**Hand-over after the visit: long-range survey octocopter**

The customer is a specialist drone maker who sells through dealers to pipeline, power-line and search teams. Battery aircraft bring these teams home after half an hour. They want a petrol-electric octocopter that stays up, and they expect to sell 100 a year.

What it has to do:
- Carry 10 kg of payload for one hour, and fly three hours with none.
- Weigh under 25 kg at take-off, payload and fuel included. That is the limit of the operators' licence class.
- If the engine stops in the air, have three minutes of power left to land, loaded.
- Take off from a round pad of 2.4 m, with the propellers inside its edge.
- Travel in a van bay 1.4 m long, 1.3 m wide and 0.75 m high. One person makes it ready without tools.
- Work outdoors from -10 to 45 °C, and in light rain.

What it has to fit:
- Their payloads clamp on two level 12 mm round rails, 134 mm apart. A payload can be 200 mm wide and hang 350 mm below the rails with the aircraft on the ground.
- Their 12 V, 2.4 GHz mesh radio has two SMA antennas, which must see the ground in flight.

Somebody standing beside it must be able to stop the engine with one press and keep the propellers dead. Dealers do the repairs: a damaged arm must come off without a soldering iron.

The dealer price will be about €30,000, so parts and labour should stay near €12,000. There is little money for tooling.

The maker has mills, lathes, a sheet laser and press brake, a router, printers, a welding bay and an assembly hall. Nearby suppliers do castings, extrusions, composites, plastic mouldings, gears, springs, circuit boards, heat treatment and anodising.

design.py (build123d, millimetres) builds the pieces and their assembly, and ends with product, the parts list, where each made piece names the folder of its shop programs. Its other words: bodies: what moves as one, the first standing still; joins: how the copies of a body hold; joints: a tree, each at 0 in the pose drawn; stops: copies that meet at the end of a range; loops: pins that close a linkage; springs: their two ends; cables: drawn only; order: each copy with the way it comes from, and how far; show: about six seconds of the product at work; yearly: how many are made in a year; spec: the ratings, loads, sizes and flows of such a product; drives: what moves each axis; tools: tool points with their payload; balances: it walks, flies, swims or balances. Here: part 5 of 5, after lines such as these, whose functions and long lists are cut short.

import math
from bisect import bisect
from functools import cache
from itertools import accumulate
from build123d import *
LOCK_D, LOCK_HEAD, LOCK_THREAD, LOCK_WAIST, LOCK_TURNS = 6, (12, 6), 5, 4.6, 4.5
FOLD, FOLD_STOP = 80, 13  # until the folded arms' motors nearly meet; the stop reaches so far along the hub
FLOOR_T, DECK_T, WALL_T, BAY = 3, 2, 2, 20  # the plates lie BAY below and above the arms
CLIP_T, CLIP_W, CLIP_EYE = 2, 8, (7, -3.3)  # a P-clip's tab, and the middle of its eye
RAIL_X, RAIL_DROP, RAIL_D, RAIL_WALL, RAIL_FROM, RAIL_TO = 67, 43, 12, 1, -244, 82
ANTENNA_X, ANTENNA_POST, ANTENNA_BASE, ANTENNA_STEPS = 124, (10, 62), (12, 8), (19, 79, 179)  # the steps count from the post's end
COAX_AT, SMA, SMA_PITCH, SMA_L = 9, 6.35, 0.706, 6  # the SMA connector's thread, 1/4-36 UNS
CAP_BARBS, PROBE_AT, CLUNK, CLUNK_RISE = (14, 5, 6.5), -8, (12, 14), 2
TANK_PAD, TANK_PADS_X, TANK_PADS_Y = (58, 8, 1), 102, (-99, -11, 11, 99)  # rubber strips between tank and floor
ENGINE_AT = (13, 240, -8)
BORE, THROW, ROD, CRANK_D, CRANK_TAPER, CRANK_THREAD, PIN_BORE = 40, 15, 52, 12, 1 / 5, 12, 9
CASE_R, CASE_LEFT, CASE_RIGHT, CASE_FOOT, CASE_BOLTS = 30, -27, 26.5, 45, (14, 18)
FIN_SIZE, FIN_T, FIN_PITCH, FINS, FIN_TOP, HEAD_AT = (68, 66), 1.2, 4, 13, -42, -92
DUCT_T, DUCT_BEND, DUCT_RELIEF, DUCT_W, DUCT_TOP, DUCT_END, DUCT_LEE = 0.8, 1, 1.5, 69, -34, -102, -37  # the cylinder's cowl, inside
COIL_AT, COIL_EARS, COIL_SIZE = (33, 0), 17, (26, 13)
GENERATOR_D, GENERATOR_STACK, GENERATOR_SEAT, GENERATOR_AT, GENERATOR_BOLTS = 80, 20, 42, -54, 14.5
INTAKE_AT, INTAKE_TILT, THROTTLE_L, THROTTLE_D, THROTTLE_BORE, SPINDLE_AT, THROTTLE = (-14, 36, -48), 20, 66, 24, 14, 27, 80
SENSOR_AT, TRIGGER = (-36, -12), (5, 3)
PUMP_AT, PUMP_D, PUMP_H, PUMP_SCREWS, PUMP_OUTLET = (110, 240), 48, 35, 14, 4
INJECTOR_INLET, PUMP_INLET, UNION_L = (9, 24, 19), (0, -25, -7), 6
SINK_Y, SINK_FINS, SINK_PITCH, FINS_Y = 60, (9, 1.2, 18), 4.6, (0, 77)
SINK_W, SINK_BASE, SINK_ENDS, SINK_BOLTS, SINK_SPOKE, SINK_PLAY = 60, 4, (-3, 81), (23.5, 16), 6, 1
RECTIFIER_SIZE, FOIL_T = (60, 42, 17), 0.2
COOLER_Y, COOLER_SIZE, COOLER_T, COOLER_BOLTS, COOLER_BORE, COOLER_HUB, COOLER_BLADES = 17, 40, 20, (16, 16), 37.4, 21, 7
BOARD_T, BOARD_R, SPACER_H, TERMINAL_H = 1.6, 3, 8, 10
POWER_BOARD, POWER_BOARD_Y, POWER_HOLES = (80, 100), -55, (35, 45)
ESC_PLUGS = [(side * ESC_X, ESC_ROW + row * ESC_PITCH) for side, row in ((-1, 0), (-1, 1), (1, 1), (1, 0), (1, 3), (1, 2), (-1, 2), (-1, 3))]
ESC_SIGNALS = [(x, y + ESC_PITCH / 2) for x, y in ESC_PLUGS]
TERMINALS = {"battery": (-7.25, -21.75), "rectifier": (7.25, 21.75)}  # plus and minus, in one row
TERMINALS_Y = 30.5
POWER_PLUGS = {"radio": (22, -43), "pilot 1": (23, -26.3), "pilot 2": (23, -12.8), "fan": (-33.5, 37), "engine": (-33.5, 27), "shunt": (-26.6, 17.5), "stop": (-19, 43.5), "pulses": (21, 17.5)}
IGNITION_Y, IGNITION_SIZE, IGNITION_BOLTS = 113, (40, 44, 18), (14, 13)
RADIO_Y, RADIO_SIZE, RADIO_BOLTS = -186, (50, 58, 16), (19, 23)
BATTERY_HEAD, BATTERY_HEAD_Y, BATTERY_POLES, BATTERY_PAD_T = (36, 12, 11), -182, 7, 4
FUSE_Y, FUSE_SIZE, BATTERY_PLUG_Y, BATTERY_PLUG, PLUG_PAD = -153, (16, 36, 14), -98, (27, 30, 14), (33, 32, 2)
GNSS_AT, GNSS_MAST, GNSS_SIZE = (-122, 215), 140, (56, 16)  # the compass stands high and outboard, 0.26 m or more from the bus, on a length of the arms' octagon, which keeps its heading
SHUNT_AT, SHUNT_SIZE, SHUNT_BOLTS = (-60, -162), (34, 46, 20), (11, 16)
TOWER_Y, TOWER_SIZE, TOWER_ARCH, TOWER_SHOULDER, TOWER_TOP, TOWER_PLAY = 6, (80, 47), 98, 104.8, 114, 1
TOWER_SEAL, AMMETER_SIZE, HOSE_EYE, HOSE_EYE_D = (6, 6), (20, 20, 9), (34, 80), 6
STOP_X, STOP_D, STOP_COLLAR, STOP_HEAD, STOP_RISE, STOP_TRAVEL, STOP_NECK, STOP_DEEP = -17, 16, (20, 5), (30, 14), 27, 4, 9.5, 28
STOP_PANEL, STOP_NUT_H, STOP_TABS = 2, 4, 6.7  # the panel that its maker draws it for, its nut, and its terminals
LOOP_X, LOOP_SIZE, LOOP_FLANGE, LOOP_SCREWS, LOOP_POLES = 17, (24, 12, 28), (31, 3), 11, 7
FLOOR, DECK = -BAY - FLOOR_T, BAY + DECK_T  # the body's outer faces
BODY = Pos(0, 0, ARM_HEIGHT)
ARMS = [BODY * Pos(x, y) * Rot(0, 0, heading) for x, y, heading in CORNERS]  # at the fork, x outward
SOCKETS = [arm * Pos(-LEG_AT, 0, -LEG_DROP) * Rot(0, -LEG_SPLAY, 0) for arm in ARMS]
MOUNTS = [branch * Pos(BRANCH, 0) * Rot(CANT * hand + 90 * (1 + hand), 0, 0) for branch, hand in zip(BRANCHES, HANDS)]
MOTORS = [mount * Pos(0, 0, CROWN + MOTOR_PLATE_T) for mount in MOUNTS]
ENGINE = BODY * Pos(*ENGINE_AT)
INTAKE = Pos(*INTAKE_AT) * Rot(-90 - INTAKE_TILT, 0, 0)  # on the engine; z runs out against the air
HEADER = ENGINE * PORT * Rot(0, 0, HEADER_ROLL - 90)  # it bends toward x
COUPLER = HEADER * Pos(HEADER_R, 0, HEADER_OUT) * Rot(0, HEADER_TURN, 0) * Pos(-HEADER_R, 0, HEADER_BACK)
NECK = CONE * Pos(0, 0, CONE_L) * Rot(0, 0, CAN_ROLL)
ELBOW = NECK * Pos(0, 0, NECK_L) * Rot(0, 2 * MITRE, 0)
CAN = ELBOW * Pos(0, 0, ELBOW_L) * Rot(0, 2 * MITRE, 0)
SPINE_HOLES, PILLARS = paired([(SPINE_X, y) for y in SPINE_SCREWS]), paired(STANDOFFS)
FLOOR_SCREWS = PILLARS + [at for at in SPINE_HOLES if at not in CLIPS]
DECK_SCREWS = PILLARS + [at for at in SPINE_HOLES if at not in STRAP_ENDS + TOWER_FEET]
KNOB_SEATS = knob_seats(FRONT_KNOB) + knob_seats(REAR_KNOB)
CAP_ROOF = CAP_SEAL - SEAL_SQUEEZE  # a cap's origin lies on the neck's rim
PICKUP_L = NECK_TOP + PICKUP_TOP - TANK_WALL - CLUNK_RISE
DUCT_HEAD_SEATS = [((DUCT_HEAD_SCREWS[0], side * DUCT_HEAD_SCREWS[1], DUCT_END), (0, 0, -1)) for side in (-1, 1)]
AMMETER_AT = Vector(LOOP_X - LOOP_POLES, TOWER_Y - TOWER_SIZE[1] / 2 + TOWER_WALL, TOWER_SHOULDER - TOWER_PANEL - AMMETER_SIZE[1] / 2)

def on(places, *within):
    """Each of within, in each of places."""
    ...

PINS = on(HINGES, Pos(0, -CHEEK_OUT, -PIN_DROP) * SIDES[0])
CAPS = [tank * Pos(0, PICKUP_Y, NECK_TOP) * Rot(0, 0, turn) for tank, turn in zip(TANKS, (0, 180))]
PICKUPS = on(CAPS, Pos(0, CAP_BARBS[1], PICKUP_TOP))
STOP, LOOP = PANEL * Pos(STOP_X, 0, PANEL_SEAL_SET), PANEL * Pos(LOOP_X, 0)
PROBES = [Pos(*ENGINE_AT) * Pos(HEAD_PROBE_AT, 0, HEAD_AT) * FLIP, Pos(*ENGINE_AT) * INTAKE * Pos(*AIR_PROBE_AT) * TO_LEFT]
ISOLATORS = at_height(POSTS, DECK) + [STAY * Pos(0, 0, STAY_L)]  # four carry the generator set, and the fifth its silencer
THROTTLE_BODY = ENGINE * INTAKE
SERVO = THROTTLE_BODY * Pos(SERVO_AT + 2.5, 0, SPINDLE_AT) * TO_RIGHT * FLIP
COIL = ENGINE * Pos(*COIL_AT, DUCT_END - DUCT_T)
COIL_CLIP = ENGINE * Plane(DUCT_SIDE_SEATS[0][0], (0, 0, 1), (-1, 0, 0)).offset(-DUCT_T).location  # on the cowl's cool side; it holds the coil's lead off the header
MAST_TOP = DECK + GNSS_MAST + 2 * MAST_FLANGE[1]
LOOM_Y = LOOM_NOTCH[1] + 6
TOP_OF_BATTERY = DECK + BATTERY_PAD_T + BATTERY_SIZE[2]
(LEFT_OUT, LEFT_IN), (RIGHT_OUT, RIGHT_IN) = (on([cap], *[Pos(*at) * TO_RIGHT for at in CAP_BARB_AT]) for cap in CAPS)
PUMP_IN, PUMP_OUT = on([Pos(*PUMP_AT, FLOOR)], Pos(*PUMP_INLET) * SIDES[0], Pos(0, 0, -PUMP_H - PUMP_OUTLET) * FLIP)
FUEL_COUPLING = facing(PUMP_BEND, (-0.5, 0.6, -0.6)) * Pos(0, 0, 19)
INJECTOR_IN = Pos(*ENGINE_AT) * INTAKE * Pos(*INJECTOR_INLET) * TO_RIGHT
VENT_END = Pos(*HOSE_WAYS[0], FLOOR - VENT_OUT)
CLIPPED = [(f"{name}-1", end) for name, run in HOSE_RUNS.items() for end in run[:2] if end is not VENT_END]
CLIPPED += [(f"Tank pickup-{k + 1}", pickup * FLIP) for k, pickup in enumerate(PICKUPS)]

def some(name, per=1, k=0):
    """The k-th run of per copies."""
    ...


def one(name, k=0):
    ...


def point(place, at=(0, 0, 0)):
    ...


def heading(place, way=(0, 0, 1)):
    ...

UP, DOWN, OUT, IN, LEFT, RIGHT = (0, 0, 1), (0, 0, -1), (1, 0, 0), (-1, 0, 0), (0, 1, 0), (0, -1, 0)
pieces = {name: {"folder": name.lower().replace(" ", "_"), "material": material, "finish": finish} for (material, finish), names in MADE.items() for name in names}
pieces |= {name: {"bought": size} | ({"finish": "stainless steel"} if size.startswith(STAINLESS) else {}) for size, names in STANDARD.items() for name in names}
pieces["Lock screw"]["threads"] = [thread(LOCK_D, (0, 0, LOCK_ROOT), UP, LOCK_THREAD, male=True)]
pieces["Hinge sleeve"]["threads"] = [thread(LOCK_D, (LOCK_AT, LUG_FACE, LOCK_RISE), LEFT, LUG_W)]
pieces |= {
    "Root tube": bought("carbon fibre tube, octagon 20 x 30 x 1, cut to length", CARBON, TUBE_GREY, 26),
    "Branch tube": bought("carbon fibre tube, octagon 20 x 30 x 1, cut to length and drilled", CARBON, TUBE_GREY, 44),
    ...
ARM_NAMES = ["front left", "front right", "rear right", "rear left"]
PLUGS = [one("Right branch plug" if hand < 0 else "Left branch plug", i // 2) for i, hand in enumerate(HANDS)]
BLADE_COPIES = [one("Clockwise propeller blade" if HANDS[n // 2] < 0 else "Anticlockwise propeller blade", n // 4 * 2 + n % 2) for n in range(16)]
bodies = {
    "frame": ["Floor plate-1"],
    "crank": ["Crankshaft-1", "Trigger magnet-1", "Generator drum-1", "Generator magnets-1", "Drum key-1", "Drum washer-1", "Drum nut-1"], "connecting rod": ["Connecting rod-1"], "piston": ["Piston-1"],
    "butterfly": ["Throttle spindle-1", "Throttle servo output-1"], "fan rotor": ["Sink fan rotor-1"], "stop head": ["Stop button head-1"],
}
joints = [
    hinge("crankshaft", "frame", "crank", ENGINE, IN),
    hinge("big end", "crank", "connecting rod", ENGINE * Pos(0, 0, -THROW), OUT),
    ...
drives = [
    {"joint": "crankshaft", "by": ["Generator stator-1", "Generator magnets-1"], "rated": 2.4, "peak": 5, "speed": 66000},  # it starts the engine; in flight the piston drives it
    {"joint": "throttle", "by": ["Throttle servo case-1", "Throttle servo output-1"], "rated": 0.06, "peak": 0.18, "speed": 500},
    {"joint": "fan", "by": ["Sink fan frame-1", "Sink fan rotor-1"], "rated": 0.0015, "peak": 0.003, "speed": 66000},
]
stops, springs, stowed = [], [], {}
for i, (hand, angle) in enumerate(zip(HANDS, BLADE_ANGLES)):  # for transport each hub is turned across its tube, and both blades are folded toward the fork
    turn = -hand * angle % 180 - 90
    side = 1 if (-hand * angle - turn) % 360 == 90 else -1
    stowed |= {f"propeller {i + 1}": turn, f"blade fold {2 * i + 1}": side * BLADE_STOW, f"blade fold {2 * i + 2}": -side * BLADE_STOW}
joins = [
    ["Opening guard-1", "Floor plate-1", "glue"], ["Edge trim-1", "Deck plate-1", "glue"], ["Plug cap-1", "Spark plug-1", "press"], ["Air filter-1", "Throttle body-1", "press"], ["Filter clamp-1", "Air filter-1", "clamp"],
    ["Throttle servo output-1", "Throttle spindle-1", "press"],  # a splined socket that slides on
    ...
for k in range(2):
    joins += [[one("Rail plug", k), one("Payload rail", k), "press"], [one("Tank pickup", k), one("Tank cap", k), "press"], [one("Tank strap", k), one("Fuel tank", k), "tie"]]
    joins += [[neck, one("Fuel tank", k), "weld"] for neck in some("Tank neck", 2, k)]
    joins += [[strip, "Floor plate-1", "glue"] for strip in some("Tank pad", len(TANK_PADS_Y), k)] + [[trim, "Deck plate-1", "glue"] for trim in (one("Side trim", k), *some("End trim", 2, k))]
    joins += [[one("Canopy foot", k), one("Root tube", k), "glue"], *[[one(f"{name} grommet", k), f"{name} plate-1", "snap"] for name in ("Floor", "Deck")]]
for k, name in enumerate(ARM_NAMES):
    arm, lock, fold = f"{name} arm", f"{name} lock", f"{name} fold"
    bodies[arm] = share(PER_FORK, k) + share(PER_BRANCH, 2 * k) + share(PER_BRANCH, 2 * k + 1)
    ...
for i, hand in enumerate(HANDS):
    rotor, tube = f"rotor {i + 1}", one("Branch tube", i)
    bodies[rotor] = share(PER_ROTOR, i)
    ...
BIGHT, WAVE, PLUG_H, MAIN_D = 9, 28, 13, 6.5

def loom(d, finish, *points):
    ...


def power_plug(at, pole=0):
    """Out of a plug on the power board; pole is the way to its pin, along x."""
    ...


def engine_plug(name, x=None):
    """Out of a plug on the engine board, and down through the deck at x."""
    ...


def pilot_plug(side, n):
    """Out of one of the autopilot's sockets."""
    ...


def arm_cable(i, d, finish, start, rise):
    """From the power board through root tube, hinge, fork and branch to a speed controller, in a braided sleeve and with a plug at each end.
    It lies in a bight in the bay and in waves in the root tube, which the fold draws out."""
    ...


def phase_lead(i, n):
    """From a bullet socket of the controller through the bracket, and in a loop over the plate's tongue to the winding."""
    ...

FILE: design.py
# Supply rails
#   Bus, 44 to 50 V: 48 A in a hover at 23 kg, and 210 A if all eight motors reach their peak. The starter rectifier gives 53 A, through an 80 A fuse that opens long before
#   the battery's. The battery gives the rest, through its 125 A fuse, its plug, the loop key and the current sensor, and the autopilot holds that to 110 A.
#   Both come by paired 8 AWG leads, with ring lugs under rubber boots on M5 terminals.
#   If the battery drops off while the engine runs, the shunt regulator takes the rectifier's whole current at 54 V until the engine board has shut the throttle.
#   It and the surge diode have a 30 A fuse of their own. The speed controllers and the engine's converter bear 60 V, the other converters 100 V.
#   Engine rail, 12 V 2.5 A (1.8 A used): its own fuse and converter, through the stop button to the engine board and the sink's fan.
#   Radio rail, 12 V 1 A (0.67 A used): its own fuse and converter.
#   Autopilot and satellite receiver, 5 V 0.8 A: two feeds of 1 A, each with its own fuse and converter; either carries them alone.
# Loads and sensors
#   Each motor: its speed controller in the branch tube, by three leads. Each controller: the bus, through a 30 A fuse and 14 AWG leads (6 A in a hover, 26 A peak),
#   and its own pulse lead from the autopilot, by way of the power board.
#   Starter generator: the rectifier, by three phase leads. CAN runs in one line from the autopilot past the engine board to the rectifier, and is terminated in those two.
#   Ignition module and coil, injector, fuel pump, throttle servo, crank sensor, head and intake thermistors and the two level probes: the engine board, each by its own lead.
#   The spark returns by an earth lead, from a ring lug under a screw in the cylinder head to the coil. The leads on the engine are PTFE wire in a glass-fibre sleeve.
#   The engine board also reads air pressure, bus voltage, and the battery's current and temperature. It sets throttle and rectifier so that the battery takes 4.5 A and 49.8 V at most.
# Plugs
#   Like plugs have like pins. Engine board: XH 4 supply, XH 3 ignition, XH 2 injector and pump, GH 4 CAN, PH 3 all that takes 5 V, PH 2 thermistors.
#   Power board: XT30 bus, XH 12 V, PH 5 V, GH pulses, Micro-Fit stop button.
# Switching
#   The loop key is the main switch, and precharges the bus. The stop button breaks the engine rail (ignition, injector, pump, fan) with two contacts in parallel, each with its own
#   pair of wires in a latched plug. Its third contact goes to the autopilot's safety input: open, it disarms all motors on the ground and keeps them so, and in flight it is only
#   reported. No contact lies in the pulse leads or their returns. Press it before the key is pulled. In flight, a command by radio stops engine or motors. There are no brakes.
#   A hand-held button on the mesh radio does what the stop button does, by way of autopilot and engine board: it disarms the motors on the ground only. Its lost link does so too, on the ground.
WIRE, HOT = "black rubber", "red rubber"
TOP_OF_RECTIFIER, TOP_OF_TERMINALS = SINK_BASE + FOIL_T + RECTIFIER_SIZE[2] - BAY, SPACER_H - BAY + BOARD_T + TERMINAL_H
MOTOR_LOOP = [(26, 0, 1), (48, 0, -1), (63, 0, 7), (63, 0, 20)]
SAGGING_LOOP = [(26, 5, 7), (48, 17, 9), (67, 14, 18), (63, 2, 24.5)]  # at the inverted side motors
cables = []
for i in range(8):
    cables += [arm_cable(i, 3.2, HOT, power_plug(ESC_PLUGS[i], -math.copysign(2.5, ESC_PLUGS[i][0])), 3.4), arm_cable(i, 3.2, WIRE, power_plug(ESC_PLUGS[i], math.copysign(2.5, ESC_PLUGS[i][0])), 0)]
    cables += [arm_cable(i, 2, WIRE, power_plug(ESC_SIGNALS[i]), -2.8), *(phase_lead(i, n) for n in (-1, 0, 1))]
row, lug = POWER_BOARD_Y + TERMINALS_Y, TOP_OF_TERMINALS + MAIN_D / 2
for x, lane, finish in zip(TERMINALS["rectifier"], (17, 24), (HOT, WIRE)):
    cables.append(loom(MAIN_D, finish, (x, row, lug), ((2 * x + lane) / 3, row + 20, lug + 5.5), (lane, COOLER_Y + 3, 9.5), (lane, COOLER_Y + 19, 9.3), (lane, SINK_Y, TOP_OF_RECTIFIER + MAIN_D / 2)))
x, z, (plus, minus) = BATTERY_POLES, TOP_OF_BATTERY + FUSE_SIZE[2] / 2, TERMINALS["battery"]
head, (plug_in, plug_out) = BATTERY_HEAD_Y + BATTERY_HEAD[1] / 2, (BATTERY_PLUG_Y + side * BATTERY_PLUG[1] / 2 for side in (-1, 1))
socket, sensed = TOWER_Y - LOOP_SIZE[1] / 2, AMMETER_AT.Z
cables += [
    loom(MAIN_D, HOT, (x, head, z), (x, FUSE_Y - FUSE_SIZE[1] / 2, z)),
    loom(MAIN_D, HOT, (x, FUSE_Y + FUSE_SIZE[1] / 2, z), (x, plug_in, z)),
    loom(MAIN_D, HOT, (x, plug_out, z), (x + 1, plug_out + 14, z + 1), (LOOP_X + LOOP_POLES - 1, socket - 22, sensed - 1), (LOOP_X + LOOP_POLES, socket, sensed)),
    loom(MAIN_D, HOT, (AMMETER_AT.X, socket, sensed), (AMMETER_AT.X, socket - 19, sensed), (6, -37, 86), (1, -48, 71), (-3, -51, 55), (-5, -51, 39), (-6, -51, 23), (plus, -43, 8.5), (plus, row, lug)),
    loom(MAIN_D, WIRE, (-x, head, z), (-x, plug_in, z)),
    loom(MAIN_D, WIRE, (-x, plug_out, z), (-x, plug_out + 14, z - 1), (-8, -55, 74), (-10, -51, 57), (-12, -51, 39), (-14, -51, 23), (-17, -43, 8.5), (minus, row, lug)),
]
for side in (-1, 1):
    cables.append(loom(4, WIRE, (side * 7, RADIO_Y + RADIO_SIZE[1] / 2, -16), (side * 7, -68, -16), (side * 7, -50, -20), (side * 14, -26, -30), (side * 27, -6, -28), (side * 42, 0, -26.3), (side * 60, 0, -26.3),
                       (side * 80, 0, -27), (side * 99, 0, -34), (side * 111, 0, -48), *[(side * (ANTENNA_X - COAX_AT), 0, FLOOR - ANTENNA_POST[1] + z) for z in (21, 6)]))
for n in range(3):
    x, level = ENGINE_AT[0] + GENERATOR_AT + 4, ENGINE_AT[2] + 5 * n - 3
    cables.append(loom(4, WIRE, (x, ENGINE_AT[1] - 32, level), (x + 13, ENGINE_AT[1] - 46, level), (-24 + 2 * n, 160, level + 3), (-17 + 5 * n, 136, 3), (-11 + 5 * n, 92, 11), (-10 + 5 * n, 69, 9), (-10 + 5 * n, SINK_Y - 3, TOP_OF_RECTIFIER)))
cables += [
    loom(2.5, WIRE, *power_plug(POWER_PLUGS["pilot 1"]), (18, -70, 15), (12, -50, 28), (3, -24, 46), (-5, -6, 56), *pilot_plug(-1, 0)[::-1]),
    loom(2.5, WIRE, *power_plug(POWER_PLUGS["pilot 2"]), (22, -55, 20), (22, -30, 38), (18, -5, 54), *pilot_plug(1, 0)[::-1]),
    loom(3.5, WIRE, *power_plug(POWER_PLUGS["pulses"]), (16, -31, 24), (11, -13, 47), (7, 2, 61), *pilot_plug(1, 1)[::-1]),
    loom(4, WIRE, *power_plug(POWER_PLUGS["stop"]), (STOP_X - 3, -9, 46), (STOP_X - 3, TOWER_Y - STOP_TABS, 70), point(BODY.inverse() * STOP, (-3, -STOP_TABS, -STOP_DEEP - 6))),
    loom(2, WIRE, *pilot_plug(-1, 1), point(BODY.inverse() * STOP, (6, STOP_TABS, -STOP_DEEP - 6))),
    loom(2, WIRE, *power_plug(POWER_PLUGS["fan"]), (-25, -17, 8), (-12, -15, 7), (-3, -10, 4), (0, COOLER_Y - COOLER_SIZE / 2, 0)),
    loom(3, WIRE, *pilot_plug(1, 2), (17, 65, 57), (26, 56, 57), (28, 36, 50), (28, 0, 46), (22, -34, 46), (11, -56, 38), (5, -66, 21), (0, -90, 12), (-2, -125, 12), (-2, -145, -4), (-2, RADIO_Y + RADIO_SIZE[1] / 2, -9)),
    loom(3, WIRE, *pilot_plug(-1, 2), (-19, 72, 59), (-28, 100, 56), (-31, 140, 50), (-31, LOOM_Y, 34), (-32, LOOM_Y + 2, 18), (-46, 164, 9), (-72, 174, 9), (-87, 207, 2), (-105, 220, 2), (*GNSS_AT, 16), (*GNSS_AT, MAST_TOP)),
    loom(2.5, WIRE, *pilot_plug(-1, 3), (-15, 83, 56), *engine_plug("pilot")[::-1]),
    loom(3, WIRE, *power_plug(POWER_PLUGS["radio"]), (13, -96, 8), (5, -108, 5), (2, -145, -6), (2, RADIO_Y + RADIO_SIZE[1] / 2, -9)),
    loom(2, WIRE, (-14, head, z), (-20, -150, z), (-26, -90, z - 2), (-28, -62, z - 5), (-29, -40, 66), (-29, 0, 52), (-29, 34, 50), (-36, 70, 50), (-40, 97, 50), *engine_plug("battery")[::-1]),
    loom(2.5, WIRE, AMMETER_AT + Vector(7, AMMETER_SIZE[2] / 2, -AMMETER_SIZE[1] / 2), (19, -8, 73), (26, 10, 66), (28, 36, 62), (40, 96, 52), *engine_plug("current")[::-1]),
    loom(3.5, WIRE, *engine_plug("supply", -26), (-26, 142, 8), (-26, 100, 13), (-27, -10, 15), *power_plug(POWER_PLUGS["engine"])[::-1]),
    loom(3, WIRE, *engine_plug("rectifier", -14), (-8, 143, 10), (6, 92, 12), (8, 69, 10), (8, SINK_Y - 3, TOP_OF_RECTIFIER)),
    *[loom(3.2, finish, *power_plug((POWER_PLUGS["shunt"][0], POWER_PLUGS["shunt"][1] + y)), (-29, -43 + y, 20), (-36, -59, 33 + y), (-45, -80, 34 + y), (-47, -112, 32 + y), (SHUNT_AT[0] + 9, SHUNT_AT[1] + SHUNT_SIZE[1] / 2, 32 + y))
      for y, finish in ((-2.5, WIRE), (2.5, HOT))],
    loom(2, WIRE, *engine_plug("head", -22), (-29, 167, 2), (-28, 198, -46), (-30, 222, -84), (-24, 234, -114), *[point(PROBES[0], at) for at in ((-8, 0, 22), (0, 0, 15), (0, 0, 7))]),
    loom(2, WIRE, *engine_plug("air", -18), (-18, 168, -8), (-31, 198, -46), (-31, 240, -66), (-32, 284, -72), *[point(PROBES[1], at) for at in ((-12, 0, 21), (-2, 0, 14), (0, 0, 7))]),
    *[loom(2.5, WIRE, *[point(cap, (PROBE_AT, -side * y, CAP_ROOF + CAP_BARBS[2])) for y in (CAP_BARBS[1] + 4, 26)], (side * 88, -16, 89), (side * 80, 24, 86), (side * 72, 74, 82), (side * 48, 114, 60), *engine_plug(name)[::-1])
      for cap, side, name in zip(CAPS, (-1, 1), ("left level", "right level"))],
    loom(3, WIRE, *engine_plug("ignition", -6), (0, 150, 0), (4, 140, -9), (4, IGNITION_Y + IGNITION_SIZE[1] / 2, -10)),
    loom(3, WIRE, *engine_plug("sensor", 1), (4, 160, -4), (10, 190, -18), point(Pos(*ENGINE_AT), (CASE_RIGHT - 20, *SENSOR_AT)), point(Pos(*ENGINE_AT), (CASE_RIGHT - 10, *SENSOR_AT))),
    loom(3, WIRE, *engine_plug("injector", 8), (1, 168, -10), (-22, 194, -46), (-28, 230, -72), (-30, 276, -92), *[point(Pos(*ENGINE_AT) * INTAKE, (x, y, INJECTOR_INLET[2])) for x, y in ((-8, 40), (0, 28))]),
    loom(3, WIRE, *engine_plug("servo", 14), (20, 168, 10), (34, 200, 20), (36, 240, 29), (36, 280, 12), (38, 296, -30), point(BODY.inverse() * SERVO, (0, 6.1, 8))),
    loom(3, WIRE, *engine_plug("pump", 21), (28, 165, -2), (60, 172, -28), (84, 205, -44), (PUMP_AT[0] - PUMP_D / 2 * 0.7, PUMP_AT[1] - PUMP_D / 2 * 0.7, -44)),
    loom(3.5, WIRE, (14, IGNITION_Y + IGNITION_SIZE[1] / 2, -12), (22, 160, -13), (48, 174, -14), (73, 185, -17), (81, 206, -24), (80, 218, -33),
         *[point(BODY.inverse() * COIL_CLIP, (end * CLIP_W / 2, *CLIP_EYE)) for end in (1, -1)], (80, 220, -64), (77, 209, -86), (65, 200, -103), (51, 203, -114), point(BODY.inverse() * COIL, (0, -COIL_EARS - 4, -7))),
    loom(5, WIRE, *[point(Pos(*ENGINE_AT), (x, 0, HEAD_AT - z)) for x, z in ((15, 31), (28, 30.5))], point(BODY.inverse() * COIL, (8, 0, -COIL_SIZE[1]))),
    loom(2.5, WIRE, *[point(BODY.inverse() * COIL, (x - COIL_SIZE[0] / 2, COIL_EARS, -7)) for x in (0, -10)],
         *[point(Pos(*ENGINE_AT) * Pos(*DUCT_HEAD_SEATS[1][0]), (x, 0, -DUCT_T - z)) for x, z in ((14, 3), (2.5, 1.5))]),  # the spark's return
]


# ---- Order of assembly
def put(copies, way=UP, place=BODY, travel=40):
    return {"put": [copies] if isinstance(copies, str) else copies, "from": heading(place, way), "travel": travel}


def group(name, first, steps, *coming):
    """What is built aside on its first piece, and the step that brings it in."""
    return [{"group": name, "steps": [{"put": first}, *steps]}, put(f"@{name}", *coming)]


def clamp_steps(name, n, place):
    (upper, lower), screws = some(name, 2, n), some(f"{name} screw", 2, n)
    return [put(upper, UP, place), put(lower, DOWN, place), put(screws[0], UP, place), put(screws[1], DOWN, place)]


def root_steps(k):
    arm, bushes, cheeks, screws, big = ARMS[k], some("Hinge bush", 2, k), some("Leg cheek", 2, k), some("Cheek screw", 4, k), some("Socket screw", 4, k)
    root = group(f"root {k + 1}", [one("Root tube", k)], [
        put(one("Hinge sleeve", k), OUT, arm, 60), put(bushes[0], RIGHT, arm), put(bushes[1], LEFT, arm), *clamp_steps("Leg clamp", 2 * k, arm), *clamp_steps("Leg clamp", 2 * k + 1, arm),
        put(cheeks[0], RIGHT, arm), put(screws[:2], RIGHT, arm), put(one("Leg socket", k), LEFT, arm), put(big[:2], RIGHT, arm), put(cheeks[1], LEFT, arm), put(screws[2:] + big[2:], LEFT, arm),
        put(one("Root block", k), IN, arm, 80), put(one("Root end block", k), IN, arm)], UP, BODY, 80)
    return [*root, put(some("Root bolt", 4, k), DOWN)]


def motor_steps(i):
    """The bearings are pressed into the base by their outer rings, and the shaft into the bell, each on an anvil. The two halves then slide together, and the screw clamps them."""
    motor, rings = MOTORS[i], [[one(f"Bearing {ring} ring", n) for ring in ("outer", "inner")] for n in (2 * i, 2 * i + 1)]
    bell = group(f"bell {i + 1}", [one("Motor bell", i)], [put(one("Motor magnets", i), DOWN, motor), put(one("Motor shaft", i), UP, motor)], UP, motor)
    return group(f"motor {i + 1}", [one("Motor base", i)], [
        put(rings[0], DOWN, motor), put(one("Bearing spacer", i), UP, motor), put(rings[1], UP, motor), put(one("Motor stator", i), UP, motor), *bell, put(one("Shaft screw", i), DOWN, motor)], UP, motor)


def branch_steps(i):
    """The motor's head is built aside, with its leads through the grommet. They and the arm's cables are plugged into the controller before it goes into the tube; liner and head close the tube last."""
    mount, screws = MOUNTS[i], some("Bracket screw", 6, i)
    *head, head_on = group(f"head {i + 1}", [one("Motor bracket", i)], [
        put(one("Motor grommet", i), OUT, mount), put(one("Motor plate", i), UP, mount), *motor_steps(i), put(some("Motor screw", 4, i), DOWN, mount), {"put": [one("Lead tie", i)], "in_place": "tied"}], OUT, mount, 50)
    controller = group(f"controller {i + 1}", [one("Speed controller", i)], [put(one("Controller pad", i), RIGHT, mount)], OUT, mount, 90)
    return group(f"branch {i + 1}", [one("Branch tube", i)], [
        put(PLUGS[i], IN, mount, 50), put(one("Branch grommet", i), IN, mount), *clamp_steps("Mount clamp", i, mount), *head, *controller, put(one("Tube liner", i), OUT, mount), head_on,
        put(screws[:2], RIGHT, mount), put(screws[2:4], LEFT, mount), put(screws[4:], DOWN, mount), put(some("Plate screw", 2, i), UP, mount)])


def arm_steps(k):
    arm, plates, screws = ARMS[k], some("Fork plate", 2, k), some("Fork screw", 16, k)
    fork = [put(one("Hub grommet", k), OUT, arm), put(plates[1], DOWN), put(screws[12:], DOWN), *branch_steps(2 * k), *branch_steps(2 * k + 1), put(screws[8:12], DOWN), put(plates[0]), put(screws[:8])]
    lock = group(f"lock {k + 1}", [one("Lock screw", k)], [put(one("Lock spring", k), LEFT, arm, 30)], RIGHT, arm)
    return [*group(f"arm {k + 1}", [one("Fork hub", k)], fork, OUT, arm, 60), put(one("Hinge pin", k), RIGHT, arm), put(one("Pin clip", k), IN, PINS[k], 12),
            *lock, put(one("Keeper pin", k), OUT, arm, 14), put(one("Leg", k), DOWN, SOCKETS[k]), put(one("Pinch screw", k), LEFT, SOCKETS[k]), put(one("Foot", k), DOWN, SOCKETS[k])]


def propeller_steps(i):
    motor = MOTORS[i]
    return [put(copies, UP, motor) for copies in (one("Blade carrier", i), some("Carrier screw", 4, i), BLADE_COPIES[2 * i:2 * i + 2], some("Blade washer", 2, i), one("Blade cap", i), some("Pivot screw", 2, i))]


def cap_steps(k):
    """Seal, pickup and clip go on the cap, and the pickup goes down through the neck with it."""
    clip = one("Fuel clip", len(CLIPPED) - 2 + k)
    return group(f"cap {k + 1}", [one("Tank cap", k)], [put(one("Cap seal", k), DOWN, BODY, 110), put(one("Tank pickup", k), DOWN, BODY, 110), {"put": [clip], "in_place": "opened"}], UP, BODY, 120)


DECK_STEPS = [
    put("Edge trim-1", LEFT), put("Side trim-1", IN), put("Side trim-2", OUT), put(["End trim-1", "End trim-4"], RIGHT), put(["End trim-2", "End trim-3"], LEFT), put(some("Deck grommet", 3)),
    put(some("Board screw", 4, 1), DOWN), put(some("Board spacer", 4, 1)), put("Engine board-1"), put(some("Board nut", 4, 1)),
    put(["Shunt regulator-1", *some("Front canopy lug", 2), *some("Rear canopy lug", 2)]), put([*some("Shunt screw", 4), *some("Lug screw", 4)], DOWN),
    *group("mast", ["Receiver mast-1"], [put("Mast plug-1", DOWN), put("Mast plug-2")]), put(some("Mast screw", 2), DOWN), put(some("Mast nut", 2)),
]
TOWER_STEPS = [
    put(["Tower seal-1", *some("Tower insert", 2), "Stop button seal-1"]), put(["Stop button body-1", "Stop button head-1"]), put("Stop button nut-1", DOWN, BODY, 12), put("Stop button contacts-1", DOWN, BODY, 12),
    put("Current sensor-1", DOWN), *group("socket", ["Loop socket-1"], [put("Loop socket seal-1", DOWN)]), put(some("Loop screw", 2)),
]
BUFFERS = [[one(f"Isolator {part}", n) for part in ("stud", "rubber", "nut")] for n in range(len(ISOLATORS))]
SILENCER_STEPS = [put("Silencer neck-1", UP, NECK), put("Silencer elbow-1", UP, ELBOW), put("Silencer can-1", UP, CAN), put("Silencer cap-1", UP, CAN), put("Silencer stay-1")]
ENGINE_STEPS = [
    put("Drum key-1"), put("Stator carrier-1", IN, BODY, 80), put(some("Stator screw", 4), IN, BODY, 70), put("Generator stator-1", IN, BODY, 60),
    *group("drum", ["Generator drum-1"], [put("Generator magnets-1", OUT)], IN, BODY, 60), put("Drum washer-1", IN), put("Drum nut-1", IN),
    *group("shroud", ["Fan shroud-1"], [put(some("Shroud insert", 2), OUT)], OUT, BODY, 60), put(some("Shroud screw", 4), OUT),
    *group("cylinder cowl", ["Cylinder cowl-1"], [put("Ignition coil-1", DOWN), put(some("Coil screw", 2), UP, BODY, 80)], DOWN, BODY, 80),
    put("Cylinder cowl screw-1", RIGHT), put("Cylinder cowl screw-2", LEFT), put("Lead clip-3", OUT), put(["Shroud screw-5", "Cylinder cowl screw-3"], OUT), put(some("Cylinder cowl screw", 5)[3:], DOWN),
    put("Crank sensor-1", IN, BODY, 12), put(["Spark plug-1", "Temperature probe-1"], DOWN), put("Plug cap-1", DOWN),
    put("Intake gasket-1", UP, THROTTLE_BODY), put(["Throttle body-1", "Throttle spindle-1"], UP, THROTTLE_BODY), put(some("Flange screw", 2), UP, THROTTLE_BODY, 14),
    put(["Throttle servo case-1", "Throttle servo output-1"], OUT), put(some("Servo screw", 2), OUT), put("Temperature probe-2", IN, BODY, 12),
    *group("filter", ["Air filter-1"], [put("Filter clamp-1", DOWN, THROTTLE_BODY)], UP, THROTTLE_BODY), put("Exhaust gasket-1", UP, HEADER),
    *group("header", ["Exhaust header-1"], [put("Exhaust flange-1", DOWN, HEADER)], UP, HEADER, 20), put(some("Flange screw", 2, 1), UP, HEADER, 20),
    *group("coupler", ["Exhaust coupler-1"], [put("Coupler clamp-1", DOWN, COUPLER), put("Coupler clamp-2", UP, COUPLER)], UP, COUPLER, 20),
    *group("silencer", ["Silencer cone-1"], SILENCER_STEPS, UP, COUPLER, 20), put(BUFFERS[4]),
    put("Engine cradle-1"), put(some("Cradle screw", 4)), put("Isolator washer-5"), put("Isolator screw-5"),
]
order = [
    {"put": ["Floor plate-1"]}, put(some("Standoff", len(PILLARS)) + some("Spine wall", 2) + some("Engine post", 4) + some("Floor grommet", 2)), put(some("Floor screw", len(FLOOR_SCREWS)) + some("Post screw", 4), DOWN),
    put([*some("Rail hanger", 2, 1), *some("Antenna post", 2), *some("Lead clip", 2), "Opening guard-1", "Fuel pump-1"], DOWN), put(some("Sunk screw", 12)[4:] + some("Pump screw", 2)),
    put(["Heat sink-1", *some("Tank pad", 2 * len(TANK_PADS_Y))]), put("Thermal foil-1"), put(["Starter rectifier-1", "Ignition module-1", "Mesh radio-1"]),
    put(some("Sink screw", 4) + some("Module screw", 8) + some("Clip screw", 2) + some("Board screw", 4), DOWN),
    *group("cowl", ["Sink cowl-1"], [put(some("Cowl insert", 2))], DOWN), put(some("Sink screw", 2, 2)), put(["Sink fan frame-1", "Sink fan rotor-1"]), put(some("Fan screw", 4)),
    put(some("Board spacer", 4)), put("Power board-1"), put(some("Board nut", 4)), put([*some("Bulkhead", 2), "Nose wall-1"]),
    *[step for k in range(4) for step in root_steps(k)], put(some("Rail hanger", 2), DOWN), put(some("Sunk screw", 4)),
    *group("deck", ["Deck plate-1"], DECK_STEPS), put(some("Deck screw", len(DECK_SCREWS)) + some("Root screw", 16) + some("Canopy foot", 2)),
    put(some("Payload rail", 2), RIGHT, BODY, 340), put(some("Rail plug", 2), RIGHT),
    *[put(buffer) for buffer in BUFFERS[:4]],
    *group("generator set", ["Engine case-1", "Crankshaft-1", "Trigger magnet-1", "Connecting rod-1", "Piston-1"], ENGINE_STEPS, LEFT, BODY, 260), put(some("Isolator washer", 4)), put(some("Isolator screw", 4)),
    {"put": ["Pump hose-1"], "in_place": "threaded"}, put("Fuel coupling-1", UP, FUEL_COUPLING, 12), {"put": ["Injector hose-1"], "in_place": "threaded"},
    # The arms' cables are plugged into the power board while its hatch is still open.
    *[step for k in range(4) for step in arm_steps(k)],
    put("Autopilot pad-1"), put("Autopilot-1", UP, BODY, 140), *group("tower", ["Switch tower-1"], TOWER_STEPS, UP, BODY, 100), put(some("Tower screw", 4)),
    {"put": some("Tank strap", 2), "in_place": "tied"}, put(some("Strap screw", 2)), put(some("Strap nut", 2), DOWN),
    *[step for k in range(2) for step in group(f"tank {k + 1}", [one("Fuel tank", k)], [put(some("Tank neck", 2, k))], UP, BODY, 120)],
    *[step for k in range(2) for step in cap_steps(k) + group(f"filler {k + 1}", [one("Filler cap", k)], [put(one("Cap seal", 2 + k), DOWN)])],
    {"put": ["Vent hose-1", "Left tank hose-1", "Right tank hose-1"], "in_place": "threaded"}, {"put": some("Fuel clip", len(CLIPPED) - 2), "in_place": "opened"},
    # The battery's two terminals lie open from above, between it and the tower.
    put("Battery pad-1"), put("Battery-1", UP, BODY, 140), put(["Battery fuse-1", "Plug pad-1"]), put("Battery plug-1"), {"put": ["Battery strap-1"], "in_place": "tied"},
    put("Satellite receiver-1"), put(some("Receiver screw", 2), DOWN), put(some("Antenna socket", 2), DOWN), put(some("Antenna", 2), DOWN),
    put("Canopy-1", UP, BODY, 160), *[put(one("Canopy knob", n), UP, seat.location, 12) for n, seat in enumerate(KNOB_SEATS)],
    *[step for i in range(8) for step in propeller_steps(i)], put("Loop key-1"),
]


def every(kind, value):
    return {f"{name} {kind}": value for name in ARM_NAMES}


def running(turns):
    return {"crankshaft": 4 * 360 * turns, "fan": 4 * 360 * turns} | {f"propeller {i + 1}": 360 * turns for i in range(8)}

CLUNKS = on(PICKUPS, Pos(0, 0, -PICKUP_L))
flows = [
    {"of": of, "bar": bar, "in": point(BODY * start, (0, 0, 2)), "out": point(BODY * end, (0, 0, 2)), "bore": 2}
    for of, bar, start, end in (("air", 0, VENT_END, LEFT_IN), ("petrol", 0, CLUNKS[0], RIGHT_IN), ("petrol", 0, CLUNKS[1], PUMP_IN), ("petrol", 3, PUMP_OUT, INJECTOR_IN))]

product = {
    "name": "Perimeter 8+ LRS hybrid octocopter drone",
    "yearly": 100,
    "pieces": pieces, "bodies": bodies, "joins": joins, "joints": joints, "stops": stops, "springs": springs, "drives": drives, "cables": cables, "order": order,
    "loops": [{"between": ["connecting rod", "piston"], "at": point(ENGINE, (0, 0, -THROW - ROD)), "axis": OUT}],
    "tools": [{"on": "Payload rail-1", "at": point(BODY, (-RAIL_X, -60, -RAIL_DROP)), "payload_kg": 5}, {"on": "Payload rail-2", "at": point(BODY, (RAIL_X, -60, -RAIL_DROP)), "payload_kg": 5}],
    "balances": True,
    "show": [
        {"move": stowed | every("lock", -360 * LOCK_TURNS), "seconds": 0.8}, {"move": every("fold", FOLD), "seconds": 0.9}, {"move": every("fold", 0), "seconds": 0.9},
        {"move": dict.fromkeys(stowed, 0) | every("lock", 0), "seconds": 0.8}, {"move": {"crankshaft": 720, "throttle": THROTTLE}, "seconds": 0.5}, {"move": running(5), "seconds": 3, "steady": True},
    ],
    # The dry mass is that of all pieces and cables. The watts are those of a hover at 23 kg.
    "spec": {"grams": 13800, "volts": 50, "watts": 2400, "use": "outdoor", "celsius": [-10, 45], "flows": flows},
}
